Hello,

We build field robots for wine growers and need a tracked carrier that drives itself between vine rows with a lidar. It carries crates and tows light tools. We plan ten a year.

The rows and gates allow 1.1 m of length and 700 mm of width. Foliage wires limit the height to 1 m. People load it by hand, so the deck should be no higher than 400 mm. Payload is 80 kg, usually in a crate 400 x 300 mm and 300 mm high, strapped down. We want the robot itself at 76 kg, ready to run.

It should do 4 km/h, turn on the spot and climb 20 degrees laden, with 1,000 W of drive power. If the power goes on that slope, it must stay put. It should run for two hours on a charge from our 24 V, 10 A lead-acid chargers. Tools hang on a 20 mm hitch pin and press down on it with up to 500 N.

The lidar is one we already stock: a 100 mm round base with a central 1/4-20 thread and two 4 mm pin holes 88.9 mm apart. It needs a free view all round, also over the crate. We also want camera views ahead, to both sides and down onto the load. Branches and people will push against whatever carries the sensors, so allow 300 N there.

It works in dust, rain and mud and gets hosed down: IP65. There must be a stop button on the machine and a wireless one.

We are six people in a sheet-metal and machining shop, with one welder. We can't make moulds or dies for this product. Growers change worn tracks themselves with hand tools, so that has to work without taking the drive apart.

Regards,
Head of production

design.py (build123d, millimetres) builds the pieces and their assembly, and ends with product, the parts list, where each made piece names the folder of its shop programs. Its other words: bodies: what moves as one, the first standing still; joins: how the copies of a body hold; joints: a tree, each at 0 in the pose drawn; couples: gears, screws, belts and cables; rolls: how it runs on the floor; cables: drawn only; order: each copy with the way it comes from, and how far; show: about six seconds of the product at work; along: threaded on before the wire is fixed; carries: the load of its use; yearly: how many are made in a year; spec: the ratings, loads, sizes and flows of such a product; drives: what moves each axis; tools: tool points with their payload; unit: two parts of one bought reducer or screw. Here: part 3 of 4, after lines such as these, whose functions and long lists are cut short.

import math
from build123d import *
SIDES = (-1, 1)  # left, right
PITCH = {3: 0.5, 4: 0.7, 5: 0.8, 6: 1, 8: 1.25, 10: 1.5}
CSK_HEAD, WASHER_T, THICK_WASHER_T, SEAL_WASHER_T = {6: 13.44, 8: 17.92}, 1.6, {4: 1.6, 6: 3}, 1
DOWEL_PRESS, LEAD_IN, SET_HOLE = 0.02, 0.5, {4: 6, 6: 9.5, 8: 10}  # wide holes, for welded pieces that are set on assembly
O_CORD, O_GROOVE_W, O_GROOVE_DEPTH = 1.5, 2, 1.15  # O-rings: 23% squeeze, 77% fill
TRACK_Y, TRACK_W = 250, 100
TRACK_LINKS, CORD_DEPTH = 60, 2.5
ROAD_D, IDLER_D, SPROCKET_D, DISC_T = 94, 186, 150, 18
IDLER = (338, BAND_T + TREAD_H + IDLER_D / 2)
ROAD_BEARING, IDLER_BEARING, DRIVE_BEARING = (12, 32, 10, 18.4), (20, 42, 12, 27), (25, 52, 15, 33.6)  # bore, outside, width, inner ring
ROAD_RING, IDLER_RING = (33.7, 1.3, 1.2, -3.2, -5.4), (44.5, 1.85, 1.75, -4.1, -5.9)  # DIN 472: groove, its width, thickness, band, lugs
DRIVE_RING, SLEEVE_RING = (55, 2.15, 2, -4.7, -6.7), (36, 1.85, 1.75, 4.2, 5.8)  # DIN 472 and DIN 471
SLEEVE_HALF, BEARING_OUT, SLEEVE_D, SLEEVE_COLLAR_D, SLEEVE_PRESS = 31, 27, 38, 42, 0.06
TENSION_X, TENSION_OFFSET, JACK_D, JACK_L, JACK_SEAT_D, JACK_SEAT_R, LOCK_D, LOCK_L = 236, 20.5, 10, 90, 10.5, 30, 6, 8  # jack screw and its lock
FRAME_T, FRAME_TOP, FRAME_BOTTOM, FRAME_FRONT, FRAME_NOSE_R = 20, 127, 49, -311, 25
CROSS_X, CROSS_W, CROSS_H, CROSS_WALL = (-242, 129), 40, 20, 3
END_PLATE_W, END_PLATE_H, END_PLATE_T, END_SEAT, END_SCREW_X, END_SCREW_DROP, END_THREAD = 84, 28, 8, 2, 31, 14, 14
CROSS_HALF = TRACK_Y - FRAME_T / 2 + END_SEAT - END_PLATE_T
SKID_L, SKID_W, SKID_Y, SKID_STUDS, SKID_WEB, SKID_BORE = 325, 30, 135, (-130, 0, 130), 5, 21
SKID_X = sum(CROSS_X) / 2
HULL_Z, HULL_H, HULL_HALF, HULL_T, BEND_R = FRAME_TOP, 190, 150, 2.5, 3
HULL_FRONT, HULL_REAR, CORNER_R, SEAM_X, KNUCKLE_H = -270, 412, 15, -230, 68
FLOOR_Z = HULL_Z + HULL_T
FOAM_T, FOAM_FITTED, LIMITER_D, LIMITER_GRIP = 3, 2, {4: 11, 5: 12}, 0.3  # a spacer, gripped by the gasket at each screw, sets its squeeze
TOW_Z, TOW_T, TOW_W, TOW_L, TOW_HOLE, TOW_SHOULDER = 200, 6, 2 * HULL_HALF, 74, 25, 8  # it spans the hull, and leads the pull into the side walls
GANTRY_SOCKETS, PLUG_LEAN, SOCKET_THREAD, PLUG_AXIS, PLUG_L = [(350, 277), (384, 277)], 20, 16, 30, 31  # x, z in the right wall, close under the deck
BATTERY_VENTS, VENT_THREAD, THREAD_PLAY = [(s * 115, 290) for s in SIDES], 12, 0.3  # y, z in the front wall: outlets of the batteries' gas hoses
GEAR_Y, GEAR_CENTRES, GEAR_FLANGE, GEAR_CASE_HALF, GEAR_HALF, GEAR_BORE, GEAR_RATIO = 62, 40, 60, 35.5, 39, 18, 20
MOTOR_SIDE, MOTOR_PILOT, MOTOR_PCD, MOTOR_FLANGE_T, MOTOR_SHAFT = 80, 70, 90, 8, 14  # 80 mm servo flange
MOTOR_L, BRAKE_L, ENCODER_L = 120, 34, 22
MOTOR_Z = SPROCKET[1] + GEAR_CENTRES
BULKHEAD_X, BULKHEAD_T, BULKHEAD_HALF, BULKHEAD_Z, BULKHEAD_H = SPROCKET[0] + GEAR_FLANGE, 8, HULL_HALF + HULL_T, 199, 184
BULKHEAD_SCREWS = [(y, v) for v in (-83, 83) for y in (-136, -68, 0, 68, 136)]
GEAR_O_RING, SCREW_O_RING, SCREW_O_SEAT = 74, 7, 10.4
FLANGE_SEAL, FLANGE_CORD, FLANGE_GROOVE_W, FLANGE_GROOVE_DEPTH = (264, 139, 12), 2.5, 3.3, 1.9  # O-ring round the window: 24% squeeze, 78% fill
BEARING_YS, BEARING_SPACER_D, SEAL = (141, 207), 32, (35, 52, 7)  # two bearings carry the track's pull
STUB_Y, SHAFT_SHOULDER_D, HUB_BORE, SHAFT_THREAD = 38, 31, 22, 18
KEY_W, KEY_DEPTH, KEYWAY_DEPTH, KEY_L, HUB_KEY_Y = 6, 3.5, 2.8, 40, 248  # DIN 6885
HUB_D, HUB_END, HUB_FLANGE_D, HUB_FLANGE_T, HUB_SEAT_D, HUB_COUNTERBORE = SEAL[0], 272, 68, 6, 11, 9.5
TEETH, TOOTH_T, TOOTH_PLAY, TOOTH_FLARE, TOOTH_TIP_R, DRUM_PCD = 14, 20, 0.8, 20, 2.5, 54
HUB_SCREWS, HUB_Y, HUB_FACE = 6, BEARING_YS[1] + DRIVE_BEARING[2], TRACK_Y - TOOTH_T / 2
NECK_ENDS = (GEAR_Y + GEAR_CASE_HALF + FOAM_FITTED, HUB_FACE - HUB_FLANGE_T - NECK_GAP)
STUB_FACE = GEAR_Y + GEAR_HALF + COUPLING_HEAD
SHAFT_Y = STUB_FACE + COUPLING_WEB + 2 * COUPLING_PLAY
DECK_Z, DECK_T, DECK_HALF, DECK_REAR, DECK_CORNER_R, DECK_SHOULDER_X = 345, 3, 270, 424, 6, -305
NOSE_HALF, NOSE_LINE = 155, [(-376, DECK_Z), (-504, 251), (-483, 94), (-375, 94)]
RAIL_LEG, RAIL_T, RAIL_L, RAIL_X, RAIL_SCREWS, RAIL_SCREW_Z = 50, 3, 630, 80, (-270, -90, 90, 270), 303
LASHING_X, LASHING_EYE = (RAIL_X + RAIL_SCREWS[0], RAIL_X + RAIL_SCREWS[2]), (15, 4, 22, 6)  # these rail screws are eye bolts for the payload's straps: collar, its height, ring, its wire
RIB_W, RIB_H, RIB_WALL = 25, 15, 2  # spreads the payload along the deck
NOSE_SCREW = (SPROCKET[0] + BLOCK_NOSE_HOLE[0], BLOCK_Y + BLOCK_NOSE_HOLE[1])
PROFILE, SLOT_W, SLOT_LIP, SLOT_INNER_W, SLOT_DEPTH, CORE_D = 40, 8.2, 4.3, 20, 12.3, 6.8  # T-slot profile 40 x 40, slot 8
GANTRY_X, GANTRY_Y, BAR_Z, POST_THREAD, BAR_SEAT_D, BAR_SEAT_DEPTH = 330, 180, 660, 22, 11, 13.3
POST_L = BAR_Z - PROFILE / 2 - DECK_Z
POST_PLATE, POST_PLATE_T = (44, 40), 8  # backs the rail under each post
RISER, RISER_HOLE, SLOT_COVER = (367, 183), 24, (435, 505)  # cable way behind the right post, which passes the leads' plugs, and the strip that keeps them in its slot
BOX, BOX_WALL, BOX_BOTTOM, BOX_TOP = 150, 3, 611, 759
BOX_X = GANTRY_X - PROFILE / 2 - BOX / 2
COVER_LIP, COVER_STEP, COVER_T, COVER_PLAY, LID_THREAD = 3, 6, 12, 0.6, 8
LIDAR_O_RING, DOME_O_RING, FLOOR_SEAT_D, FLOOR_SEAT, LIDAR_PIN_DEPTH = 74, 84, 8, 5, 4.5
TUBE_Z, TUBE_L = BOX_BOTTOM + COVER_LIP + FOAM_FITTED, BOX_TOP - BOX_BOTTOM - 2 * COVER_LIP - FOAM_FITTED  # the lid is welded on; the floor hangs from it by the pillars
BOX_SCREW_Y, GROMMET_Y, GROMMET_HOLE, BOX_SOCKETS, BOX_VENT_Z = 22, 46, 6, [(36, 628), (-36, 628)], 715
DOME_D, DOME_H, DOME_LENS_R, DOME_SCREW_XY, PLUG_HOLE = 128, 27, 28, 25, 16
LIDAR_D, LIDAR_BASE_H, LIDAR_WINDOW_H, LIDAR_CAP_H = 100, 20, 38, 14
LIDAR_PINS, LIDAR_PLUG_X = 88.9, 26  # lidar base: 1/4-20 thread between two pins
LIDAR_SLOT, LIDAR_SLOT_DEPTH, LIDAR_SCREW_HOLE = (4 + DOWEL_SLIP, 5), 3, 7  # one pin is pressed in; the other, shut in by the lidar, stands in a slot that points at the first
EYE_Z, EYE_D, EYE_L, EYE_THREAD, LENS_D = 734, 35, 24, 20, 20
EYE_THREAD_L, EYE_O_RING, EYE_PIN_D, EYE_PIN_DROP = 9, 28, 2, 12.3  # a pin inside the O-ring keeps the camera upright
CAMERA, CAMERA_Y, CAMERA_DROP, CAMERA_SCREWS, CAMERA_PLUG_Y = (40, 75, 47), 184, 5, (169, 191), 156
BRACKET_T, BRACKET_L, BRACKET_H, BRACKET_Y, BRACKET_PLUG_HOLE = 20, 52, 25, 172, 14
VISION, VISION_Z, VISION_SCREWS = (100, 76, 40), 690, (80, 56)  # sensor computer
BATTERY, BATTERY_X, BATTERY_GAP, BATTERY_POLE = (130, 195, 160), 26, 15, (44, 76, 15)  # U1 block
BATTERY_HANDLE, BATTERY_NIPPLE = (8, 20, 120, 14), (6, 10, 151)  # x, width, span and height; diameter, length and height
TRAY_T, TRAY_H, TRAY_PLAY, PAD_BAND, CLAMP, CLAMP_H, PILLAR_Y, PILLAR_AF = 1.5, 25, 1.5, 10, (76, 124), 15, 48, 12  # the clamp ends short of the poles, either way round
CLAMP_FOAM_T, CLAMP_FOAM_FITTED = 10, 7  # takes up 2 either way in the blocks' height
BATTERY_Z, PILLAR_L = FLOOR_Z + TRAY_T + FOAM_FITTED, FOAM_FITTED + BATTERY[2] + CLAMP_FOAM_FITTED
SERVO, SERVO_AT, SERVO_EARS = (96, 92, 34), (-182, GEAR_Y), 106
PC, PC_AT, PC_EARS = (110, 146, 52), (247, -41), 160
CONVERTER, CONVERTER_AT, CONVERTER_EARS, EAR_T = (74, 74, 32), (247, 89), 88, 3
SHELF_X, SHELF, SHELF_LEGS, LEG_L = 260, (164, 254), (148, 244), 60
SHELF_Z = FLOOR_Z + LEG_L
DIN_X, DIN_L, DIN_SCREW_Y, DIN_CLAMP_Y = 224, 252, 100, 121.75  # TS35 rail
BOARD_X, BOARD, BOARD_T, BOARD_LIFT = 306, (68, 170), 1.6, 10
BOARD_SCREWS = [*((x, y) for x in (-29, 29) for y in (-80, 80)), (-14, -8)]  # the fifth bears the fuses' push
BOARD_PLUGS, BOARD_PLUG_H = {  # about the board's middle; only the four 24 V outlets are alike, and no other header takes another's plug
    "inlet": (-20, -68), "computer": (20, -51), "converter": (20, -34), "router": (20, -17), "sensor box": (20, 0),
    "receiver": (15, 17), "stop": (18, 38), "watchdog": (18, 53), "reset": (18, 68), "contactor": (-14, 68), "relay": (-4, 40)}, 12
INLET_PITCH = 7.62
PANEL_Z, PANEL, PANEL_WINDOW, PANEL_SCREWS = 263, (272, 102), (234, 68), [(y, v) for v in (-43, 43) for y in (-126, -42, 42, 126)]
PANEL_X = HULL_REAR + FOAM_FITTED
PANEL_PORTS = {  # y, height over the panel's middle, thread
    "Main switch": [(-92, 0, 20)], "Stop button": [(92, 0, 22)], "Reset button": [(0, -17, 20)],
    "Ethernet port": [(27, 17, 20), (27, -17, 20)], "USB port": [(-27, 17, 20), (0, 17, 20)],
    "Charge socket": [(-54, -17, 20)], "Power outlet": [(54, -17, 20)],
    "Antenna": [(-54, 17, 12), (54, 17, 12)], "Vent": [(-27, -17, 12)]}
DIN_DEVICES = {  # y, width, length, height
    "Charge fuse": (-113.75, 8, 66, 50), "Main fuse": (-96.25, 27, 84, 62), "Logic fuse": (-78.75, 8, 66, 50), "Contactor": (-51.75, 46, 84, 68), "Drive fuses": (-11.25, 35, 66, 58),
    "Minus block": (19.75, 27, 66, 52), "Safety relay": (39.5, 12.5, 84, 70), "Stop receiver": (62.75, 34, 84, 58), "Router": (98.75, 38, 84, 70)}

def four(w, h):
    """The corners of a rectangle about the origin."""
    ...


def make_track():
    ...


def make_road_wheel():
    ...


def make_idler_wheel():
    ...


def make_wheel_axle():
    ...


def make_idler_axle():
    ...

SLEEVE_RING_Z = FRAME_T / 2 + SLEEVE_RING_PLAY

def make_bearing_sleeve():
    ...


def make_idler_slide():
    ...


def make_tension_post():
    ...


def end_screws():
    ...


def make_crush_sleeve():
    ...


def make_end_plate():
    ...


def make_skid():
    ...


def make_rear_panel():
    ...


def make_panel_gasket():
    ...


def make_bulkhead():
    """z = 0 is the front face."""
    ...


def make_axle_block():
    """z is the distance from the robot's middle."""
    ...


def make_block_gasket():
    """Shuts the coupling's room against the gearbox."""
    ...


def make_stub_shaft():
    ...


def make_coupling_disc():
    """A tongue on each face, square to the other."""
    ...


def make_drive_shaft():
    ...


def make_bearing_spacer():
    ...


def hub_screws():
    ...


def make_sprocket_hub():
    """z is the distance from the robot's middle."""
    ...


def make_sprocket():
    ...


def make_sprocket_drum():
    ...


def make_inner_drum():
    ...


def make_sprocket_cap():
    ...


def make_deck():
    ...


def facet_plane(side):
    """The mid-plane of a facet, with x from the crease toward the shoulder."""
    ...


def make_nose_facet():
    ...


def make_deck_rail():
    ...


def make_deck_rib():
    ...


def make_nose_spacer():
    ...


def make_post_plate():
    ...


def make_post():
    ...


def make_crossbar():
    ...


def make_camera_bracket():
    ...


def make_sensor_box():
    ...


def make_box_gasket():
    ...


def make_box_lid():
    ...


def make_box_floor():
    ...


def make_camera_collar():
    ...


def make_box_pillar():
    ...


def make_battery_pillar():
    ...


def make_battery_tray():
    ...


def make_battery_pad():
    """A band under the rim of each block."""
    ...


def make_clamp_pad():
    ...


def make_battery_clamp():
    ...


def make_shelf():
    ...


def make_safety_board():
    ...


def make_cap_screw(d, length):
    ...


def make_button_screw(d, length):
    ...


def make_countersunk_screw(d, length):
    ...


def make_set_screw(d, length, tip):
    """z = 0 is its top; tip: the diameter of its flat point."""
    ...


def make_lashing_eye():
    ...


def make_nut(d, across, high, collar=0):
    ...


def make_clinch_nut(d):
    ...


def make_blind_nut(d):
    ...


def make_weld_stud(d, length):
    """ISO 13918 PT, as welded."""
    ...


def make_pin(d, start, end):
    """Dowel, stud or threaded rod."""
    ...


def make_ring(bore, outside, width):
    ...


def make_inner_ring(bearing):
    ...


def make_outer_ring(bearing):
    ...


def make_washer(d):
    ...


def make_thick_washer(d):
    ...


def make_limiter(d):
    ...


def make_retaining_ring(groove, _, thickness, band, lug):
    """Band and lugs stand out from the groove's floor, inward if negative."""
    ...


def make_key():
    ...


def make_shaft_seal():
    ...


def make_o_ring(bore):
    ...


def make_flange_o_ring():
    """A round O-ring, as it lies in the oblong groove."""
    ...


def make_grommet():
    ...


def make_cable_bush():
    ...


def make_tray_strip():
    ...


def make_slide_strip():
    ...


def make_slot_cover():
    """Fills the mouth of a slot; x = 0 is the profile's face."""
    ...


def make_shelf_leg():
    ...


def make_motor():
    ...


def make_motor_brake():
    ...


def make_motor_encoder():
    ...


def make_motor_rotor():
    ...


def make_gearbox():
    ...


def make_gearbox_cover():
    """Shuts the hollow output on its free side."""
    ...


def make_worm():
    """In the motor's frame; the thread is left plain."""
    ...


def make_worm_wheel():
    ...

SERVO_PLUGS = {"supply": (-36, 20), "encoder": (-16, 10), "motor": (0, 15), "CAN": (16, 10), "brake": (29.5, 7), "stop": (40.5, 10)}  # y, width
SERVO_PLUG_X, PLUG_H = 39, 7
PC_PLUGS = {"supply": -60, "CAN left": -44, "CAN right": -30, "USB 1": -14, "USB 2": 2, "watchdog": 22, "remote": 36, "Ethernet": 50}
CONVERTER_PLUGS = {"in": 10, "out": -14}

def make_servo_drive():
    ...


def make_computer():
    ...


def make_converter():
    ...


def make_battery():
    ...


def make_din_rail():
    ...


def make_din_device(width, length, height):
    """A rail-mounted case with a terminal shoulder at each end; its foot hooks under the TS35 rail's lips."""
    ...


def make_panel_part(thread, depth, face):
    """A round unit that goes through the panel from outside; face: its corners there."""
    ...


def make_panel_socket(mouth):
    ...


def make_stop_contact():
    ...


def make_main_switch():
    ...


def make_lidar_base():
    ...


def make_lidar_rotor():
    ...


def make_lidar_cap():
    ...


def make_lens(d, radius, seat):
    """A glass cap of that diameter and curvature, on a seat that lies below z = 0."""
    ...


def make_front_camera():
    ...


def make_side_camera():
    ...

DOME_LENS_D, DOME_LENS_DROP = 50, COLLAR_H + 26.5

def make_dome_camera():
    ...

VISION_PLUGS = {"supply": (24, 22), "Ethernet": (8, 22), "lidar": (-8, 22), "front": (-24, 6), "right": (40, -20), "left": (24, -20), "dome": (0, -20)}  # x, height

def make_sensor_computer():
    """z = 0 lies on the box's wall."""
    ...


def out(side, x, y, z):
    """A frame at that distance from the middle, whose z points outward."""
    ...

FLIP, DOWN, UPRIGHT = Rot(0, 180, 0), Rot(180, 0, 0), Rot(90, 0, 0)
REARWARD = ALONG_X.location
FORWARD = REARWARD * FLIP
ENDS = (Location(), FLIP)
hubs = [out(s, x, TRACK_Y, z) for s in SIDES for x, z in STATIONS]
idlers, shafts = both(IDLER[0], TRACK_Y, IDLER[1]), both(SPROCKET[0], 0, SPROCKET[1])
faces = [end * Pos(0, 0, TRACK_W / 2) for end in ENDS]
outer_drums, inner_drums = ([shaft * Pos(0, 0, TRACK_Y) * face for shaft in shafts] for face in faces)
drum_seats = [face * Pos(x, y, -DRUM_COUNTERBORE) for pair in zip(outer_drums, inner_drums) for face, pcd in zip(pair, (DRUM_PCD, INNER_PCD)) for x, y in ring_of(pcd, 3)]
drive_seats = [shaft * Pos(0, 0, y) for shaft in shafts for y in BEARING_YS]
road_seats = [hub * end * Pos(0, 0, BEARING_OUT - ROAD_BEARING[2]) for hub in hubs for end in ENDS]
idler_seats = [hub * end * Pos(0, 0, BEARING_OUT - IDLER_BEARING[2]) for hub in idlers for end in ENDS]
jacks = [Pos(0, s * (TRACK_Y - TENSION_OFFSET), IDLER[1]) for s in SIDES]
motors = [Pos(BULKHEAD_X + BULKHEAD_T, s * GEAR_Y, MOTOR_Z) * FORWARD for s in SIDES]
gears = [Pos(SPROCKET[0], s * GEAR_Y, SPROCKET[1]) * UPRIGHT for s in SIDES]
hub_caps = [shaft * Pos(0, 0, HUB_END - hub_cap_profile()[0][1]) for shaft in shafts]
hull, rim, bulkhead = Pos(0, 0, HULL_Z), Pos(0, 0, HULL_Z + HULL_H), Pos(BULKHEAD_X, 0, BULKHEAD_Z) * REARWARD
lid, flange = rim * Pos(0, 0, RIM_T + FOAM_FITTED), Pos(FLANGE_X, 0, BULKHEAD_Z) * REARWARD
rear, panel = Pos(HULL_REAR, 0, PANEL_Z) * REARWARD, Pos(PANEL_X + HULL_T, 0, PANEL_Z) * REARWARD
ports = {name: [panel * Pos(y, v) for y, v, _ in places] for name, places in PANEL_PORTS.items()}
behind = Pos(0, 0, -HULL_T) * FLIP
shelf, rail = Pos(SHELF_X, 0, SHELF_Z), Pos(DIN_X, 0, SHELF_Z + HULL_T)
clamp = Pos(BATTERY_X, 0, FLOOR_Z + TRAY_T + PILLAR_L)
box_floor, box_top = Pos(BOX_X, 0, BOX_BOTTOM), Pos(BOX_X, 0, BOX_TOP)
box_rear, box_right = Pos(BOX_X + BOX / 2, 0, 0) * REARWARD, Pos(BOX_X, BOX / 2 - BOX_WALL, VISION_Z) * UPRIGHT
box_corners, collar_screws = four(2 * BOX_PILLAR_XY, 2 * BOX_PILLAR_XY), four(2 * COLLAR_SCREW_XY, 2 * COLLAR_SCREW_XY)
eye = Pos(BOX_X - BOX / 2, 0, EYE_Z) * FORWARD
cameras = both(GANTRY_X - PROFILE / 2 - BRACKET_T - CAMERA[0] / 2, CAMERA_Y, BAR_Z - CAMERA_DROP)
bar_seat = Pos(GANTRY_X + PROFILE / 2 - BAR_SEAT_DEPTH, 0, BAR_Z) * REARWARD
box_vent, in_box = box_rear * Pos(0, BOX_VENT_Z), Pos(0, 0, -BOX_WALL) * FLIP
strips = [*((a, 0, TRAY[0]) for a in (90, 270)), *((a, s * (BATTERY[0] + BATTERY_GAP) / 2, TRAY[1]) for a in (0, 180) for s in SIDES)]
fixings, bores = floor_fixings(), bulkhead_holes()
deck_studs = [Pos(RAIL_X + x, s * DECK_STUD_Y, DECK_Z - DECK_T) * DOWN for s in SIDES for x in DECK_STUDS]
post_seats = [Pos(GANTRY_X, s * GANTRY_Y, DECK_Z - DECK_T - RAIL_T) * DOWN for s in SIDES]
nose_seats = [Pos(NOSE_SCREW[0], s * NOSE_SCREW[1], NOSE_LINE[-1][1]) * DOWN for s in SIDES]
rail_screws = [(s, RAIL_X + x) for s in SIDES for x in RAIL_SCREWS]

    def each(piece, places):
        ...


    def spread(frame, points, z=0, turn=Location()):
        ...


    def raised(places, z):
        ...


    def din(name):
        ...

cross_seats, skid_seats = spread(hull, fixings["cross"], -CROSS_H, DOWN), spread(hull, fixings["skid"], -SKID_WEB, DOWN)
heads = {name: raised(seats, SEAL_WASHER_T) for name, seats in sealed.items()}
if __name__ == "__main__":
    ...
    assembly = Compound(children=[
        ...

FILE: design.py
        *each(make_end_plate(), [Pos(x, s * CROSS_HALF + END_PLATE_T * (s > 0), FRAME_TOP) * UPRIGHT for x in CROSS_X for s in SIDES]),  # End plate
        *each(make_cap_screw(8, 20), [out(s, x, CROSS_HALF, z) * FLIP for s in SIDES for x, z in end_screws()]),  # Frame screw
        *each(make_skid(), [Pos(SKID_X, s * SKID_Y, HULL_Z) for s in SIDES]),  # Skid
        *each(make_button_screw(8, 40), heads["chassis"]),  # Chassis screw
        *each(make_crush_sleeve(), spread(hull, fixings["cross"], -CROSS_H)),  # Crush sleeve
        *each(make_washer(8), cross_seats),  # Chassis washer
        *each(make_thick_washer(6), skid_seats + raised(deck_studs, RAIL_T) + nose_seats),  # Wide washer
        *each(make_nut(8, 13, 6.8, 2.4), raised(cross_seats, WASHER_T)),  # Chassis nut
        *each(make_nut(6, 10, 5.2, 1.8), raised(skid_seats, THICK_WASHER_T[6])),  # Skid nut
        *each(make_bearing_sleeve(), hubs),  # Bearing sleeve
        *each(make_retaining_ring(*SLEEVE_RING), raised(hubs, SLEEVE_RING_Z)),  # Sleeve retaining ring
        *each(make_wheel_axle(), hubs),  # Wheel axle
        *each(make_inner_ring(ROAD_BEARING), road_seats),  # Wheel bearing inner
        *each(make_outer_ring(ROAD_BEARING), road_seats),  # Wheel bearing outer
        *each(make_retaining_ring(*ROAD_RING), raised(hubs, BEARING_OUT)),  # Wheel retaining ring
        *each(make_road_wheel(), [hub * face for hub in hubs for face in faces]),  # Road wheel
        *each(make_idler_slide(), idlers),  # Idler slide
        *each(make_idler_axle(), idlers),  # Idler axle
        *each(make_inner_ring(IDLER_BEARING), idler_seats),  # Idler bearing inner
        *each(make_outer_ring(IDLER_BEARING), idler_seats),  # Idler bearing outer
        *each(make_retaining_ring(*IDLER_RING), raised(idlers, BEARING_OUT)),  # Idler retaining ring
        *each(make_idler_wheel(), [hub * face for hub in idlers for face in faces]),  # Idler wheel
        *each(make_countersunk_screw(6, 20), [hub * face for hub in hubs + idlers for face in faces]),  # Wheel screw
        *each(make_tension_post(), [out(s, TENSION_X, TRACK_Y - FRAME_T / 2, IDLER[1]) * Rot(0, 0, 180 * (s > 0)) for s in SIDES]),  # Tension post
        *each(make_set_screw(JACK_D, JACK_L, 8.8), [jack * Pos(IDLER[0] - JACK_SEAT_R - JACK_L, 0) * FORWARD for jack in jacks]),  # Jack screw
        *each(make_set_screw(LOCK_D, LOCK_L, 4), [jack * Pos(TENSION_X, 0, JACK_D / 2 + LOCK_L) for jack in jacks]),  # Lock screw
        *each(make_track(), [Pos(0, s * TRACK_Y) * UPRIGHT for s in SIDES]),  # Track

        bulkhead * make_bulkhead(),  # Bulkhead-1
        flange * Pos(0, 0, -FLANGE_GROOVE_DEPTH / 2) * make_flange_o_ring(),  # Flange O-ring-1
        *each(make_cap_screw(6, 20), spread(bulkhead, BULKHEAD_SCREWS, 0, FLIP)),  # Bulkhead screw
        *each(make_o_ring(GEAR_O_RING), spread(bulkhead, bores["pilots"], O_GROOVE_DEPTH / 2)),  # Gearbox O-ring
        *each(make_o_ring(SCREW_O_RING), spread(bulkhead, bores["motor"], O_GROOVE_DEPTH / 2)),  # Screw O-ring
        *each(make_gearbox(), gears),  # Gearbox
        *each(make_gearbox_cover(), [shaft * Pos(0, 0, GEAR_Y - GEAR_CASE_HALF) * FLIP for shaft in shafts]),  # Gearbox cover
        *each(make_worm(), motors),  # Worm
        *each(make_worm_wheel(), gears),  # Worm wheel
        *each(make_ring(30, 55, 13), [gear * end * Pos(0, 0, 20) for gear in gears for end in ENDS]),  # Worm wheel bearing
        *each(make_ring(25, 47, 12), [gear * Pos(x, GEAR_CENTRES) * REARWARD for gear in gears for x in (-46, 34)]),  # Worm bearing
        *each(make_motor(), motors),  # Motor
        *each(make_motor_rotor(), motors),  # Motor rotor
        *each(make_motor_brake(), [motor * Pos(0, 0, -MOTOR_L) for motor in motors]),  # Motor brake
        *each(make_motor_encoder(), [motor * Pos(0, 0, -MOTOR_L - BRAKE_L) for motor in motors]),  # Motor encoder
        *each(make_cap_screw(6, 25), spread(bulkhead, bores["motor"], BULKHEAD_T + MOTOR_FLANGE_T)),  # Motor screw
        *each(make_axle_block(), shafts),  # Axle block
        *each(make_block_gasket(), raised(shafts, NECK_ENDS[0] - FOAM_T)),  # Block gasket
        *each(make_pin(6, 0, 16), spread(bulkhead, bores["dowels"], -10)),  # Block dowel
        *each(make_cap_screw(8, 25), heads["block"]),  # Block screw
        *each(make_stub_shaft(), shafts),  # Stub shaft
        *each(make_coupling_disc(), raised(shafts, (STUB_FACE + SHAFT_Y) / 2)),  # Coupling disc
        *each(make_drive_shaft(), shafts),  # Drive shaft
        *each(make_key(), [shaft * Pos(GEAR_BORE / 2 - KEY_DEPTH, 0, GEAR_Y) * REARWARD for shaft in shafts]),  # Gearbox key
        *each(make_key(), [shaft * Pos(HUB_BORE / 2 - KEY_DEPTH, 0, HUB_KEY_Y) * REARWARD for shaft in shafts]),  # Sprocket key
        *each(make_inner_ring(DRIVE_BEARING), drive_seats),  # Drive bearing inner
        *each(make_outer_ring(DRIVE_BEARING), drive_seats),  # Drive bearing outer
        *each(make_bearing_spacer(), raised(shafts, BEARING_YS[0] + DRIVE_BEARING[2])),  # Bearing spacer
        *each(make_retaining_ring(*DRIVE_RING), raised(shafts, HUB_Y)),  # Block retaining ring
        *each(make_shaft_seal(), raised(shafts, NECK_ENDS[1] - SEAL[2])),  # Shaft seal
        *each(make_sprocket_hub(), shafts),  # Sprocket hub
        *each(make_sprocket(), raised(shafts, TRACK_Y)),  # Sprocket
        *each(make_cap_screw(6, 16), [place for shaft in shafts for place in spread(shaft, hub_screws(), TRACK_Y + TOOTH_T / 2 - HUB_COUNTERBORE)]),  # Hub screw
        *each(make_sprocket_drum(), outer_drums),  # Sprocket drum
        *each(make_inner_drum(), inner_drums),  # Inner drum
        *each(make_washer(6), drum_seats),  # Drum washer
        *each(make_cap_screw(6, 35), raised(drum_seats, WASHER_T)),  # Drum screw
        *each(make_sprocket_cap(), hub_caps),  # Sprocket cap
        *each(make_countersunk_screw(8, 35), hub_caps),  # Sprocket screw

        Pos(BATTERY_X, 0, FLOOR_Z) * make_battery_tray(),  # Battery tray-1
        Pos(BATTERY_X, 0, BATTERY_Z - FOAM_FITTED) * make_battery_pad(),  # Battery pad-1
        *each(make_tray_strip(), [Pos(BATTERY_X, 0, FLOOR_Z) * Rot(0, 0, a) * Pos(x, inside / 2 - TRAY_T) for a, x, inside in strips]),  # Tray strip
        *each(make_battery_pillar(), spread(hull, fixings["battery"], HULL_T + TRAY_T)),  # Battery pillar
        *each(make_button_screw(6, 16), heads["pillar"]),  # Pillar screw
        *each(make_battery(), [Pos(BATTERY_X, 0, BATTERY_Z) * Rot(0, 0, a) * Pos((BATTERY[0] + BATTERY_GAP) / 2, 0) for a in (180, 0)]),  # Battery
        clamp * Pos(0, 0, -CLAMP_FOAM_T) * make_clamp_pad(),  # Clamp pad-1
        clamp * make_battery_clamp(),  # Battery clamp-1
        *each(make_button_screw(6, 16), spread(clamp, [(0, s * PILLAR_Y) for s in SIDES], HULL_T)),  # Clamp screw
        *each(make_servo_drive(), [Pos(SERVO_AT[0], s * SERVO_AT[1], FLOOR_Z) for s in SIDES]),  # Servo drive
        Pos(*PC_AT, FLOOR_Z) * make_computer(),  # Computer-1
        Pos(*CONVERTER_AT, FLOOR_Z) * make_converter(),  # Converter-1
        *each(make_thick_washer(4), spread(hull, fixings["units"], HULL_T + EAR_T)),  # Unit washer
        *each(make_nut(4, 7, 3.2, 1.8), spread(hull, fixings["units"], HULL_T + EAR_T + THICK_WASHER_T[4])),  # Unit nut
        *each(make_shelf_leg(), spread(hull, fixings["shelf"], HULL_T)),  # Shelf leg
        *each(make_button_screw(4, 10), heads["leg"]),  # Leg screw
        shelf * make_shelf(),  # Shelf-1

        *each(make_clinch_nut(4), spread(rail, [(0, s * DIN_SCREW_Y) for s in SIDES], -HULL_T, DOWN)),  # Shelf nut
        *each(make_button_screw(4, 10), spread(shelf, four(*SHELF_LEGS), HULL_T)),  # Shelf screw
        rail * make_din_rail(),  # DIN rail-1
        *each(make_button_screw(4, 6), spread(rail, [(0, s * DIN_SCREW_Y) for s in SIDES], 1)),  # DIN rail screw
        din("Charge fuse"),  # Charge fuse-1
        din("Main fuse"),  # Main fuse-1
        din("Logic fuse"),  # Logic fuse-1
        din("Contactor"),  # Contactor-1
        din("Drive fuses"),  # Drive fuses-1
        din("Minus block"),  # Minus block-1
        din("Safety relay"),  # Safety relay-1
        din("Stop receiver"),  # Stop receiver-1
        din("Router"),  # Router-1
        *each(make_din_device(8, 46, 34), spread(rail, [(0, s * DIN_CLAMP_Y) for s in SIDES])),  # Rail end clamp
        *each(make_ring(3, 4.2, BOARD_LIFT), spread(Pos(BOARD_X, 0, SHELF_Z), BOARD_SCREWS)),  # Board standoff
        Pos(BOARD_X, 0, SHELF_Z + BOARD_LIFT) * make_safety_board(),  # Safety board-1
        *each(make_cap_screw(3, 8), spread(Pos(BOARD_X, 0, SHELF_Z), BOARD_SCREWS, BOARD_LIFT + BOARD_T)),  # Board screw
        rear * Pos(0, 0, (FOAM_FITTED - FOAM_T) / 2) * make_panel_gasket(),  # Panel gasket-1
        *each(make_limiter(4), spread(rear, PANEL_SCREWS)),  # Panel spacer
        panel * Pos(0, 0, -HULL_T) * make_rear_panel(),  # Rear panel-1
        *each(make_button_screw(4, 12), spread(panel, PANEL_SCREWS)),  # Panel screw
        ports["Main switch"][0] * Pos(0, 0, -HULL_T) * make_main_switch(),  # Main switch-1
        ports["Stop button"][0] * make_panel_part(22, 13, [(14.5, 0), (14.5, 10), (9, 10), (9, 16), (20, 16), (20, 27, 7), (0, 29)]),  # Stop button-1
        ports["Stop button"][0] * behind * make_stop_contact(),  # Stop contact-1
        ports["Reset button"][0] * make_panel_part(20, 24, [(12.5, 0), (11.5, 3), (8, 3), (8, 6, 1), (0, 6)]),  # Reset button-1
        *each(make_panel_socket((12, 9, 0.5)), ports["Ethernet port"]),  # Ethernet port
        *each(make_panel_socket((13, 6, 0.5)), ports["USB port"]),  # USB port
        *each(make_panel_socket((15, 15, 7)), ports["Charge socket"]),  # Charge socket
        *each(make_panel_socket((14, 14, 5)), ports["Power outlet"]),  # Power outlet
        *each(make_panel_part(12, 14, [(9, 0), (9, 6), (6, 8), (5, 32, 4), (0, 32)]), ports["Antenna"]),  # Antenna
        *each(make_panel_part(12, 11, [(8.5, 0), (8.5, 6, 1.5), (0, 6)]), ports["Vent"] + [box_vent]),  # Vent
        *each(make_ring(20, 25, 4), ports["Main switch"] + [place * behind for name in list(ports)[2:7] for place in ports[name]]),  # Panel nut
        *each(make_nut(12, 15, 3), [*(place * behind for place in ports["Antenna"] + ports["Vent"]), box_vent * in_box]),  # Gland nut

        make_deck(),  # Deck-1
        *each(make_nose_facet(), [facet_plane(s).location * (DOWN if facet_plane(s).to_local_coords(Vector(NOSE_LINE[1][0], s * NOSE_HALF, NOSE_LINE[1][1])).Y < 0 else Location()) for s in SIDES]),  # Nose facet
        *each(make_deck_rail(), [Pos(RAIL_X, s * HULL_HALF, DECK_Z - DECK_T) * (DOWN if s < 0 else FLIP) for s in SIDES]),  # Deck rail
        Pos(RAIL_X, 0, DECK_Z - DECK_T - RIB_H / 2) * make_deck_rib(),  # Deck rib-1
        Pos(RAIL_X, 0, DECK_Z - DECK_T - RIB_H) * make_slide_strip(),  # Slide strip-1
        *each(make_weld_stud(6, 16), deck_studs),  # Deck stud
        *each(make_nut(6, 10, 5.2, 1.8), raised(deck_studs, RAIL_T + THICK_WASHER_T[6])),  # Deck nut
        *each(make_button_screw(6, 12), [out(s, x, HULL_HALF + RAIL_T, RAIL_SCREW_Z) for s, x in rail_screws if x not in LASHING_X]),  # Rail screw
        *each(make_lashing_eye(), [out(s, x, HULL_HALF + RAIL_T, RAIL_SCREW_Z) for s, x in rail_screws if x in LASHING_X]),  # Lashing eye
        Pos(*RISER, DECK_Z - DECK_T - RAIL_T) * make_cable_bush(),  # Cable bush-1
        *each(make_nose_spacer(), [Pos(NOSE_SCREW[0], s * NOSE_SCREW[1], NOSE_LINE[-1][1] + DECK_T) for s in SIDES]),  # Nose spacer
        *each(make_button_screw(6, 55), raised(nose_seats, THICK_WASHER_T[6])),  # Nose screw
        *each(make_post(), [Pos(GANTRY_X, s * GANTRY_Y, DECK_Z) for s in SIDES]),  # Post
        *each(make_post_plate(), post_seats),  # Post plate
        *each(make_washer(8), raised(post_seats, POST_PLATE_T)),  # Post washer
        *each(make_cap_screw(8, 35), raised(post_seats, POST_PLATE_T + WASHER_T)),  # Post screw
        Pos(GANTRY_X + PROFILE / 2, GANTRY_Y) * make_slot_cover(),  # Slot cover-1
        Pos(GANTRY_X, 0, BAR_Z) * UPRIGHT * make_crossbar(),  # Crossbar-1
        *each(make_button_screw(8, 20), [Pos(GANTRY_X, s * GANTRY_Y, DECK_Z + POST_L + SLOT_LIP) for s in SIDES]),  # Crossbar screw
        *each(make_camera_bracket(), [Pos(GANTRY_X - (PROFILE + BRACKET_T) / 2, s * BRACKET_Y, BAR_Z) * Rot(0, 0, 180 * (s < 0)) for s in SIDES]),  # Camera bracket
        *each(make_side_camera(), cameras),  # Side camera
        *each(make_lens(LENS_D, 11, 3), [camera * Pos(0, 0, CAMERA[1] / 2) for camera in cameras]),  # Side lens
        *each(make_cap_screw(5, 55), spread(bar_seat, [(s * y, 0) for s in SIDES for y in CAMERA_SCREWS])),  # Camera screw
        Pos(BOX_X, 0, TUBE_Z) * make_sensor_box(),  # Sensor box-1
        *each(make_blind_nut(6), spread(box_rear, [(s * BOX_SCREW_Y, BAR_Z) for s in SIDES], -BOX_WALL, FLIP)),  # Box nut
        *each(make_cap_screw(6, 35), spread(bar_seat, [(s * BOX_SCREW_Y, 0) for s in SIDES])),  # Box screw
        *each(make_grommet(), spread(box_rear, [(s * GROMMET_Y, BAR_Z) for s in SIDES])),  # Grommet
        box_floor * Pos(0, 0, COVER_LIP) * make_box_gasket(),  # Box gasket-1
        box_top * DOWN * make_box_lid(),  # Box lid-1
        box_floor * make_box_floor(),  # Box floor-1
        *each(make_box_pillar(), spread(box_floor, box_corners, COVER_T)),  # Box pillar
        *each(make_pin(4, -16, 0), spread(box_top, box_corners, -COVER_T - 9.5, DOWN)),  # Pillar stud
        *each(make_cap_screw(4, 16), heads["floor"]),  # Floor screw
        box_floor * make_camera_collar(),  # Camera collar-1
        *each(make_cap_screw(4, 16), heads["collar"]),  # Collar screw
        box_floor * Pos(0, 0, O_GROOVE_DEPTH / 2) * make_o_ring(DOME_O_RING),  # Dome O-ring-1
        box_floor * make_dome_camera(),  # Dome camera-1
        box_floor * Pos(0, 0, -DOME_LENS_DROP) * DOWN * make_lens(DOME_LENS_D, DOME_LENS_R, 6),  # Dome lens-1
        *each(make_cap_screw(4, 12), spread(box_floor, four(2 * DOME_SCREW_XY, 2 * DOME_SCREW_XY), COVER_STEP)),  # Dome screw
        eye * make_front_camera(),  # Front camera-1
        eye * Pos(0, 0, EYE_L) * make_lens(LENS_D, 14, 3),  # Front lens-1
        eye * Pos(0, 0, O_GROOVE_DEPTH / 2) * make_o_ring(EYE_O_RING),  # Camera O-ring-1
        eye * in_box * make_nut(EYE_THREAD, 24, 4),  # Camera nut-1
        box_right * make_sensor_computer(),  # Sensor computer-1
        *each(make_button_screw(4, 10), heads["computer"]),  # Computer screw
        box_top * Pos(0, 0, -O_GROOVE_DEPTH / 2) * make_o_ring(LIDAR_O_RING),  # Lidar O-ring-1
        box_top * make_lidar_base(),  # Lidar base-1
        box_top * make_lidar_rotor(),  # Lidar rotor-1
        box_top * Pos(0, 0, LIDAR_BASE_H) * make_ring(LIDAR_D - 6, LIDAR_D, LIDAR_WINDOW_H),  # Lidar window-1
        box_top * Pos(0, 0, LIDAR_BASE_H + LIDAR_WINDOW_H) * make_lidar_cap(),  # Lidar cap-1
        *each(make_pin(4, 0, 8), [box_top * Pos(0, s * LIDAR_PINS / 2, -sunk) for s, sunk in zip(SIDES, (LIDAR_PIN_DEPTH - LEAD_IN, LIDAR_SLOT_DEPTH))]),  # Lidar dowel
        box_top * Pos(0, 0, -COVER_STEP) * DOWN * make_cap_screw(6.35, 12.7),  # Lidar screw-1
    ])


# Product

def copies(piece, *numbers):
    """Names of copies, given by numbers or ranges."""
    return [f"{piece}-{k}" for n in numbers for k in (n if isinstance(n, range) else [n])]


def first(piece, count):
    return copies(piece, range(1, count + 1))


def put(names, way, travel):
    return {"put": [names] if isinstance(names, str) else names, "from": list(way), "travel": travel}


def group(name, base, *steps):
    return {"group": name, "steps": [{"put": [base] if isinstance(base, str) else base}, *steps]}


def made(name, material, finish, **more):
    return {name: {"folder": name.lower().replace(" ", "_"), "material": material, "finish": finish, **more}}


def thread(d, start, end, male=False, pitch=None):
    return {"male": male, "d": d, "pitch": pitch or PITCH[d], "from": list(start), "to": list(end)}


def unit(name, finish, grams, material="aluminium", **more):
    return {"bought": name, "finish": finish, "grams": grams, "material": material, **more}


def panel_unit(name, finish, grams, d=20, pitch=1):
    return unit(name, finish, grams, "PA6", threads=[thread(d, (0, 0, 0), (0, 0, -10), True, pitch)])


ABOVE, BELOW, AHEAD, ASTERN = (0, 0, 1), (0, 0, -1), (-1, 0, 0), (1, 0, 0)
SHEET, BAR, SECTION, STAINLESS = "aluminium 5052-H32", "aluminium 6061-T6", "aluminium 6063-T6", "stainless steel 303"
BLUE, GREY, BOX_GREY, PALE, DARK = "#41667c paint", "#a5a194 paint", "#8a8e8b paint", "#cfcec8 anodised aluminium", "#45443f anodised aluminium"
BLACK, BLACK_METAL = "#242423 plastic", "#242423 anodised aluminium"
MOTOR = "brushless servo motor 24 V 500 W 3000 rpm 1.6 Nm, 80 mm flange, with holding brake, Hall sensors and 1000-line encoder"
GEARBOX = "worm gearbox 20:1, 40 mm centres, 18 mm hollow output, oil-filled for life"
LIDAR = "16-channel spinning lidar 9-32 V 8 W with its motor and encoder"
SIDE_CAMERA, FRONT_CAMERA, DOME_CAMERA = "side camera IP67 with a moulded-in lead and MCX plug, 12 V 2 W over coax", "forward fisheye camera IP67 with a 180 degree view, for wall mounting, with a locating pin, 12 V 2 W over coax", "panoramic camera IP67, 12 V 3 W over coax"
SIDE_NAMES = ("left", "right")
CODINGS = {"Gantry": "A-coded", "Network": "X-coded"}  # supply and Ethernet: neither plug enters the other's socket
WHEEL_NAMES = [f"{side} {wheel}" for side in SIDE_NAMES for wheel in (*(f"road wheel {k}" for k in range(1, 6)), "return roller")]
WELDED = ["Front wall-1", "Rear wall-1", "Motor hood-1", "Drive flange-1", "Cheek-1", "Cheek-2", "Rim-1", "Tow eye-1"]
LIDAR_PARTS = ["Lidar base-1", "Lidar rotor-1", "Lidar window-1", "Lidar cap-1"]
TOW_POINT = [HULL_REAR + TOW_L - TOW_HOLE / 2, 0, TOW_Z + TOW_T / 2]
SHOW_RUN = 700
SHOW_TURN = round(math.degrees(SHOW_RUN / (SPROCKET_D / 2 + CORD_DEPTH)))
SEAL_WASHERS = {"leg": range(1, 5), "collar": range(5, 9), "floor": range(9, 13), "computer": range(13, 17)}
PANEL_SOCKETS = ["Reset button-1", *first("Ethernet port", 2), *first("USB port", 2), "Charge socket-1", "Power outlet-1"]


def pair(piece, k):
    """The outer and the inner copy on axle k."""
    return copies(piece, 2 * k - 1, 2 * k)


def gearbox_parts(k):
    return [f"Gearbox-{k}", f"Gearbox cover-{k}", f"Worm-{k}", f"Worm wheel-{k}", *pair("Worm wheel bearing", k), *pair("Worm bearing", k)]


def motor_parts(k):
    return [f"{piece}-{k}" for piece in ("Motor", "Motor rotor", "Motor brake", "Motor encoder")]


def small_seals(name):
    return copies("Sealing washer M4", SEAL_WASHERS[name])


def cartridge(kind, k, side):
    """An axle with a bearing pressed on from each end."""
    return group(f"{kind} cartridge {k}", f"{kind} axle-{k}", *(put([f"{kind} bearing inner-{n}", f"{kind} bearing outer-{n}"], (0, way, 0), 40) for n, way in ((2 * k - 1, side), (2 * k, -side))))


def side_frame_steps(k, side):
    outside, inside, stations = (0, side, 0), (0, -side, 0), range(6 * k - 5, 6 * k + 1)
    return [*(cartridge("Wheel", n, side) for n in stations), cartridge("Idler", k, side),
            group(f"idler {k}", f"Idler slide-{k}", put(f"@Idler cartridge {k}", outside, 90), put(f"Idler retaining ring-{k}", outside, 30)),
            group(f"side frame {k}", f"{SIDE_NAMES[k - 1].title()} frame-1", put(copies("Bearing sleeve", stations), inside, 60), put(f"Tension post-{k}", inside, 30),
                  *(put(f"@Wheel cartridge {n}", outside, 90) for n in stations), put(copies("Wheel retaining ring", stations), outside, 30),
                  put(copies("Sleeve retaining ring", stations), outside, 50), put(f"@idler {k}", ASTERN, 200), put(f"Jack screw-{k}", AHEAD, 90))]


def block_steps(k, side):
    """The block goes in from the side until its gasket is squeezed, then back onto its dowels."""
    return [{"put": [f"@axle block {k}"], "path": [[-7, 0, 0], [0, 70 * side, 0]]}]


def axle_steps(k, side):
    """Coupling, shaft, seal and sprocket go into the block from the side."""
    outside = (0, side, 0)
    return [put(f"@stub {k}", outside, 210), put(f"Coupling disc-{k}", outside, 140), put(f"@shaft {k}", outside, 130), put(f"Block retaining ring-{k}", outside, 60),
            put(f"Shaft seal-{k}", outside, 60), put(f"@sprocket {k}", outside, 90)]


def axle_groups(k, side):
    outside, inside = (0, side, 0), (0, -side, 0)
    near, far = ([f"Drive bearing inner-{n}", f"Drive bearing outer-{n}"] for n in (2 * k - 1, 2 * k))
    return [group(f"stub {k}", f"Stub shaft-{k}", put(f"Gearbox key-{k}", ASTERN, 20)),
            group(f"shaft {k}", f"Drive shaft-{k}", put(near, outside, 140), put(f"Bearing spacer-{k}", outside, 130), put(far, outside, 80), put(f"Sprocket key-{k}", ASTERN, 20)),
            group(f"sprocket {k}", f"Sprocket hub-{k}", put(f"Sprocket-{k}", outside, 40), put(copies("Hub screw", range(6 * k - 5, 6 * k + 1)), outside, 40), put(f"Inner drum-{k}", inside, 50),
                  *(put(copies(piece, range(6 * k - 2, 6 * k + 1)), inside, 60) for piece in ("Drum washer", "Drum screw"))),
            group(f"axle block {k}", f"Axle block-{k}", put(pair("Block dowel", k), ASTERN, 20), put(f"Block gasket-{k}", inside, 20))]


def track_steps(k, side):
    """The track slides over the inner discs; the outer discs then shut its lugs in. A 5 mm key, reached in over the frame, turns the jack screw to tension it, and the lock screw is set from above."""
    outside, outer = (0, side, 0), range(12 * k - 11, 12 * k, 2)
    return [put(f"Track-{k}", outside, 120), put(copies("Road wheel", outer) + [f"Idler wheel-{2 * k - 1}", f"Sprocket drum-{k}"], outside, 60),
            put(copies("Wheel screw", outer, 23 + 2 * k), outside, 60), *(put(copies(piece, range(6 * k - 5, 6 * k - 2)), outside, 60) for piece in ("Drum washer", "Drum screw")),
            put(f"Sprocket cap-{k}", outside, 50), put(f"Sprocket screw-{k}", outside, 70), put(f"Lock screw-{k}", ABOVE, 30)]


def inner_disc_steps(k, side):
    inside, inner = (0, -side, 0), range(12 * k - 10, 12 * k + 1, 2)
    return [put(copies("Road wheel", inner) + [f"Idler wheel-{2 * k}"], inside, 30), put(copies("Wheel screw", inner, 24 + 2 * k), inside, 30)]


def per_side(steps):
    return [step for k, side in enumerate(SIDES, 1) for step in steps(k, side)]


def terminals():
    """Where each lead ends, and the way in which it leaves."""
    def din(name, end, y=0):
        middle, _, length, height = DIN_DEVICES[name]
        return (DIN_X + end * (length / 2 - 8), middle + y, SHELF_Z + HULL_T + height - 14), ABOVE

    def port(name, k, depth, v=0):
        y, height, _ = PANEL_PORTS[name][k]
        return (PANEL_X + HULL_T - depth, y, PANEL_Z + height + v), AHEAD

    def on_board(x, y):
        return (BOARD_X + x, y, SHELF_Z + BOARD_LIFT + BOARD_T + BOARD_PLUG_H), ABOVE

    pole_x, pole_y, pole_z = (BATTERY[0] + BATTERY_GAP) / 2 + BATTERY_POLE[0], BATTERY_POLE[1], BATTERY_Z + BATTERY[2] + BATTERY_POLE[2] / 2
    motor_end, left, right = BULKHEAD_X + BULKHEAD_T + MOTOR_L, (0, -1, 0), (0, 1, 0)
    ends = {"battery +": ((BATTERY_X + pole_x + 9, -pole_y, pole_z), ASTERN), "battery -": ((BATTERY_X - pole_x, -pole_y - 9, pole_z), left),
            "link +": ((BATTERY_X - pole_x, pole_y + 9, pole_z), right), "link -": ((BATTERY_X + pole_x, pole_y + 9, pole_z), right),
            "fuse in": din("Main fuse", -1), "fuse out": din("Main fuse", 1, 5), "fuse tap": din("Main fuse", 1, -6), "drive fuses": din("Drive fuses", 1),
            **{f"{name.lower()} {way}": din(name, end) for name in ("Charge fuse", "Logic fuse") for way, end in (("in", -1), ("out", 1))},
            "charge +": port("Charge socket", 0, 24, 3), "charge -": port("Charge socket", 0, 24, -3), "switch in": port("Main switch", 0, HULL_T + 44, 12), "switch out": port("Main switch", 0, HULL_T + 44, -12),
            "contactor in": din("Contactor", 1, -14), "contactor tap": din("Contactor", 1), "contactor coil": din("Contactor", 1, 15), "contactor out": din("Contactor", -1, -14),
            "minus block": din("Minus block", -1), "minus tap": din("Minus block", 1, -5), "minus charge": din("Minus block", 1, 5),
            "relay": din("Safety relay", 1), "left relay": din("Safety relay", -1, -3), "right relay": din("Safety relay", -1, 3),
            "receiver": din("Stop receiver", 1, -11), "receiver serial": din("Stop receiver", 1), "receiver antenna": din("Stop receiver", 1, 11), "router supply": din("Router", 1, -13), "router antenna": din("Router", -1, -13),
            "router 1": din("Router", -1), "router 2": din("Router", -1, 13), "router 3": din("Router", 1), "router 4": din("Router", 1, 13),
            **{f"board {name}": on_board(*at) for name, at in BOARD_PLUGS.items()},
            **{f"board {pole}": on_board(BOARD_PLUGS["inlet"][0] + e * INLET_PITCH / 2, BOARD_PLUGS["inlet"][1]) for pole, e in (("+", -1), ("-", 1))},
            **{f"computer {name}": ((PC_AT[0] + PC[0] / 2 + PLUG_H, PC_AT[1] + y, FLOOR_Z + 32), ASTERN) for name, y in PC_PLUGS.items()},
            **{f"converter {name}": ((CONVERTER_AT[0] + 30, CONVERTER_AT[1] + y, FLOOR_Z + CONVERTER[2] + PLUG_H), ABOVE) for name, y in CONVERTER_PLUGS.items()},
            **{f"{name} {k + 1}": port(name, k, 14 if name == "Antenna" else 24) for name in ("Ethernet port", "USB port", "Antenna") for k in (0, 1)},
            **{name: port(name, 0, 24) for name in ("Reset button", "Power outlet")}, "Stop button": port("Stop button", 0, HULL_T + 32),
            **{f"socket {k}": ((x, HULL_HALF - 14, z), left) for k, (x, z) in enumerate(GANTRY_SOCKETS, 1)},
            **{f"plug {k}": (Vector(x, HULL_HALF + PLUG_AXIS, z) + way * PLUG_L, way)
               for k, (s, (x, z)) in enumerate(zip(SIDES, GANTRY_SOCKETS), 1) for way in [Vector(*ABOVE).rotate(Axis.Y, -s * PLUG_LEAN)]},
            **{f"box plug {k}": ((BOX_X + BOX / 2 + PLUG_AXIS, y + PLUG_L, z), right) for k, (y, z) in enumerate(BOX_SOCKETS, 1)},
            **{f"box socket {k}": ((BOX_X + BOX / 2 - 14, y, z), AHEAD) for k, (y, z) in enumerate(BOX_SOCKETS, 1)},
            **{f"vision {name}": ((BOX_X + x, BOX / 2 - BOX_WALL - VISION[2], VISION_Z + v), left) for name, (x, v) in VISION_PLUGS.items()},
            "lidar": ((BOX_X + LIDAR_PLUG_X, 0, BOX_TOP - 12), BELOW), "dome camera": ((BOX_X, 0, BOX_BOTTOM + 12), ABOVE), "front camera": ((BOX_X - BOX / 2 + 40, 0, EYE_Z), ASTERN)}
    for k, (s, side) in enumerate(zip(SIDES, SIDE_NAMES)):
        plugs = {name: y for name, (y, _) in SERVO_PLUGS.items()} | {"+": SERVO_PLUGS["supply"][0] - 5, "-": SERVO_PLUGS["supply"][0] + 5}
        ends |= {f"{side} drive {name}": ((SERVO_AT[0] + SERVO_PLUG_X, s * SERVO_AT[1] + y, FLOOR_Z + SERVO[2] + PLUG_H), ABOVE) for name, y in plugs.items()}
        ends |= {f"{side} {name}": ((motor_end + x, s * GEAR_Y + plugs[name], MOTOR_Z + v), ASTERN) for name, x, v in (("motor", 0, 45), ("brake", BRAKE_L + 6, 0), ("encoder", BRAKE_L + ENCODER_L + 6, 0))}
        ends |= {f"{side} {name}": ((DIN_X - DIN_DEVICES[device][2] / 2, DIN_DEVICES[device][0] + y, SHELF_Z + v), AHEAD)
                 for name, device, y, v in (("plus", "Drive fuses", 9 * s, 12), ("minus", "Minus block", 0, 24 + 7 * k))}
        ends[f"{side} camera"] = (GANTRY_X - PROFILE / 2 - BRACKET_T + 6, s * CAMERA_PLUG_Y, BAR_Z - CAMERA_DROP), ASTERN
        ends[f"{side} gas"] = (BATTERY_X + s * (BATTERY[0] + BATTERY_GAP) / 2, s * (BATTERY[1] / 2 + BATTERY_NIPPLE[1]), BATTERY_Z + BATTERY_NIPPLE[2]), (0, s, 0)
        ends[f"{side} vent"] = (HULL_FRONT + 20, *BATTERY_VENTS[k]), ASTERN
    return ends


def cable(d, finish, start, lead, end, tail, *via):
    """Leaves one terminal straight for lead, passes the corners via, and enters the other straight for tail; it bends at 3.5 d."""
    (a, a_way), (b, b_way) = ((Vector(v) for v in TERMINALS[name]) for name in (start, end))
    corners = [a, a + a_way * lead, *(Vector(*p) for p in via), *([b + b_way * tail] if tail else []), b]
    through = [(a, a_way)]
    for before, here, after in zip(corners, corners[1:], corners[2:]):
        into, on = (here - before).normalized(), (after - here).normalized()
        run = 3.5 * d * math.tan(math.radians(into.get_angle(on)) / 2)
        through += [(p, way) for p, way in ((here - into * run, into), (here + on * run, on)) if (p - through[-1][0]).length > 1 and (p - b).length > 1 and run > 0.5]
    return {"d": d, "finish": finish, "through": [["hull", [round(v, 2) for v in p], [round(v, 3) for v in way]] for p, way in (*through, (b, -b_way))]}


TERMINALS = terminals()
PLUS, MINUS, SHEATH, SIGNAL, HOSE = "red plastic", "black plastic", "black rubber", "grey plastic", "clear"
POWER_Y, SIGNAL_Y = -135, 132  # in the ducts
LANE_X, CROSSING_X = 173, -122  # behind and before the batteries
RISER_X, SLOT_X = GANTRY_X + 13, GANTRY_X - 9.5  # in the right post's rear slot, and in the crossbar's front slot


def riser(k, aside, in_slot, leaves):
    """Through the deck, up the post's slot, and back out of it, to pass behind the post to the sensor box's socket k."""
    height, shift = BOX_SOCKETS[k][1], [(RISER_X, GANTRY_Y + in_slot, leaves - 22)] * (abs(in_slot) > 1)  # to the slot's mouth
    lane = GANTRY_X + PROFILE / 2 + 4 + 6 * k
    return [(RISER[0] + aside, RISER[1], DECK_Z - 14), (RISER[0] + aside, RISER[1], DECK_Z + 10 + 16 * k), (RISER_X + 12, GANTRY_Y, DECK_Z + 32 + 22 * k), (RISER_X, GANTRY_Y, DECK_Z + 52 + 26 * k),
            *[(RISER_X, GANTRY_Y + in_slot, DECK_Z + 74)] * bool(shift), *shift, (RISER_X, GANTRY_Y, leaves), (lane, GANTRY_Y, leaves + 36), (lane, GANTRY_Y, height), (lane, GANTRY_Y - 40 - 85 * k, height)]


def along_bar(side):
    return [(SLOT_X - 13, side * CAMERA_PLUG_Y, BAR_Z), (SLOT_X, side * CAMERA_PLUG_Y, BAR_Z), (SLOT_X, side * GROMMET_Y, BAR_Z)]


WIRING = [  # diameter, sheath, from, straight lead, to, straight lead, corners between
    (7, MINUS, "link +", 26, "link -", 26),
    (7, PLUS, "battery +", 17, "fuse in", 13),
    (7, PLUS, "fuse out", 15, "switch in", 74),
    (7, PLUS, "switch out", 12, "contactor in", 19, (292, -72, 275)),
    (7, PLUS, "contactor out", 30, "drive fuses", 40),
    (7, MINUS, "battery -", 28, "minus block", 36, (LANE_X, -113, 260), (LANE_X, -25, 260)),
    (4, PLUS, "fuse tap", 24, "charge fuse in", 36),
    (4, PLUS, "charge fuse out", 17, "charge +", 12),
    (4, MINUS, "minus charge", 30, "charge -", 14, (330, -20, 262)),
    (5, PLUS, "left plus", 18, "left drive +", 29, (LANE_X, -60, 199.5), (LANE_X, POWER_Y, 199.5), (-110, POWER_Y, 199.5)),
    (5, PLUS, "right plus", 16, "right drive +", 22, (LANE_X, -20, 207), (LANE_X, POWER_Y, 206.5), (CROSSING_X, POWER_Y, 206.5), (CROSSING_X, -12, 200)),
    (5, MINUS, "left minus", 18, "left drive -", 43, (LANE_X, POWER_Y, 213.5), (-110, POWER_Y, 213.5)),
    (5, MINUS, "right minus", 18, "right drive -", 45, (LANE_X, POWER_Y, 220.5), (CROSSING_X, POWER_Y, 224), (CROSSING_X, -2, 220)),
    *(row for side in SIDE_NAMES for row in ((8, SHEATH, f"{side} motor", 90, f"{side} drive motor", 0), (4, SHEATH, f"{side} brake", 50, f"{side} drive brake", 0),
                                             (5, SIGNAL, f"{side} encoder", 28, f"{side} drive encoder", 0))),
    (4, SIGNAL, "computer CAN left", 42, "left drive CAN", 16, (351, SIGNAL_Y + 6, 150), (CROSSING_X - 4, SIGNAL_Y + 6, 150), (CROSSING_X - 4, 120, 183), (CROSSING_X - 4, -20, 183)),
    (4, SIGNAL, "computer CAN right", 34, "right drive CAN", 30, (343, SIGNAL_Y, 160), (-100, SIGNAL_Y, 160), (CROSSING_X, 112, 200)),
    (4, PLUS, "contactor tap", 24, "logic fuse in", 42),
    (4, PLUS, "logic fuse out", 24, "board +", 38),
    (4, MINUS, "minus tap", 19, "board -", 15),
    (4, SHEATH, "board computer", 14, "computer supply", 32, (351, -64, 228)),
    (5, SHEATH, "board converter", 21, "converter in", 22, (351, 28, 222), (343, 83, 175)),
    (5, SHEATH, "converter out", 18, "Power outlet", 12, (364, 58, 184), (373, 55, 229)),
    (4, SHEATH, "board router", 12, "router supply", 17, (301, 31, 253)),
    (5, SIGNAL, "board receiver", 43, "receiver", 23),
    (4, SIGNAL, "board reset", 11, "Reset button", 10),
    (4, SIGNAL, "board stop", 11, "Stop button", 7),
    (4, SIGNAL, "board watchdog", 25, "computer watchdog", 24, (362, 14, 229)),
    (5, SHEATH, "board contactor", 22, "contactor coil", 24),
    (6, SIGNAL, "board relay", 55, "relay", 22),
    (4, SIGNAL, "left relay", 32, "left drive stop", 66, (LANE_X, 140, 278), (LANE_X, 140, 169), (-98, 140, 169), (CROSSING_X, 140, 236), (CROSSING_X, 20, 236)),
    (4, SIGNAL, "right relay", 18, "right drive stop", 44, (LANE_X, SIGNAL_Y, 262), (LANE_X, SIGNAL_Y, 169), (-92, SIGNAL_Y, 169), (CROSSING_X + 8, SIGNAL_Y, 214)),
    (4, SIGNAL, "receiver serial", 16, "computer remote", 23, (367, 35, 237)),
    *((7, HOSE, f"{side} gas", 25, f"{side} vent", 20, (-170, s * 132.5, 284)) for s, side in zip(SIDES, SIDE_NAMES)),
    (4, SHEATH, "computer USB 1", 25, "USB port 1", 10),
    (4, SHEATH, "computer USB 2", 25, "USB port 2", 10),
    (5, SIGNAL, "computer Ethernet", 7, "router 1", 20, (372, 42, 202), (268, 100, 274)),
    (5, SIGNAL, "router 3", 16, "Ethernet port 1", 8),
    (5, SIGNAL, "router 4", 25, "Ethernet port 2", 8, (340, 72, 270)),
    (3, SHEATH, "router antenna", 16, "Antenna 1", 8),
    (3, SHEATH, "receiver antenna", 11, "Antenna 2", 8),
    (5, SHEATH, "board sensor box", 41, "socket 1", 10, (296, 92, 298)),
    (5, SIGNAL, "router 2", 14, "socket 2", 17, (206, 113, 271)),
    (5, SHEATH, "plug 1", 8, "box plug 1", 25, *riser(0, -2.7, 5.4, 556)),
    (5, SHEATH, "box socket 1", 18, "vision supply", 40, (278, 0, 650)),
    (5, SIGNAL, "plug 2", 8, "box plug 2", 10, *riser(1, 2.7, 0, 512)),
    (5, SIGNAL, "box socket 2", 53, "vision Ethernet", 68),
    (3, SHEATH, "left camera", 3, "vision left", 28, *along_bar(-1), (280, -GROMMET_Y, BAR_Z)),
    (3, SHEATH, "right camera", 3, "vision right", 27, *along_bar(1), (296, GROMMET_Y, BAR_Z), (296, 5, BAR_Z + 16)),
    (3, SHEATH, "front camera", 11, "vision front", 32),
    (3, SHEATH, "dome camera", 47, "vision dome", 0),
    (4, SIGNAL, "lidar", 8, "vision lidar", 9),
]

product = {
    "name": "2 tracked robot with lidar",
    "yearly": 10,
    "pieces": {
        **{k: v for name in ("Tub", "Front wall", "Rear wall", "Motor hood", "Drive flange", "Cheek", "Rim", "Tow eye", "Tow gusset", "Lid", "Rear panel") for k, v in made(name, SHEET, BLUE).items()},
        **made("Deck", SHEET, GREY), **made("Nose facet", SHEET, GREY), **made("Deck rail", SECTION, GREY), **made("Deck rib", BAR, GREY), **made("Nose spacer", BAR, GREY),
        **made("Lid gasket", "foam", "black foam"), **made("Battery pad", "foam", "black foam"), **made("Clamp pad", "foam", "black foam"),
        **made("Block gasket", "foam", "black foam"), **made("Panel gasket", "foam", "black foam"), **made("Box gasket", "foam", "#8a8e8b foam"),
        **made("Left frame", BAR, PALE), **made("Right frame", BAR, PALE), **made("Cross member", BAR, PALE), **made("End plate", SHEET, PALE), **made("Crush sleeve", BAR, "aluminium"), **made("Hull peg", BAR, BLUE),
        **made("Skid", "HDPE", "#45443f plastic"), **made("Bearing sleeve", BAR, PALE), **made("Idler slide", BAR, BLACK_METAL),
        **made("Wheel axle", STAINLESS, "stainless steel"), **made("Idler axle", STAINLESS, "stainless steel"), **made("Tension post", STAINLESS, "stainless steel"),
        **made("Road wheel", BAR, BLACK_METAL), **made("Idler wheel", BAR, BLACK_METAL), **made("Sprocket drum", "PA6", BLACK), **made("Inner drum", "PA6", BLACK),
        **made("Bulkhead", BAR, BLUE), **made("Axle block", BAR, DARK), **made("Bearing spacer", BAR, "aluminium"), **made("Coupling disc", "phosphor bronze", "bronze"),
        **made("Drive shaft", "stainless steel 420", "stainless steel"), **made("Stub shaft", "stainless steel 420", "stainless steel"), **made("Sprocket hub", STAINLESS, "stainless steel"),
        **made("Sprocket", BAR, BLACK_METAL), **made("Sprocket cap", BAR, BLACK_METAL),
        **made("Battery tray", SHEET, "aluminium"), **made("Battery clamp", SHEET, "aluminium"), **made("Battery pillar", BAR, "aluminium"), **made("Shelf", SHEET, "aluminium"),
        **made("Safety board", "FR4", "green"),
        **made("Post", SECTION, PALE), **made("Crossbar", SECTION, PALE), **made("Camera bracket", BAR, PALE), **made("Post plate", SHEET, PALE),
        **made("Sensor box", SECTION, BOX_GREY), **made("Box lid", BAR, BOX_GREY), **made("Box floor", BAR, BOX_GREY), **made("Camera collar", BAR, BOX_GREY), **made("Box pillar", BAR, "aluminium"),
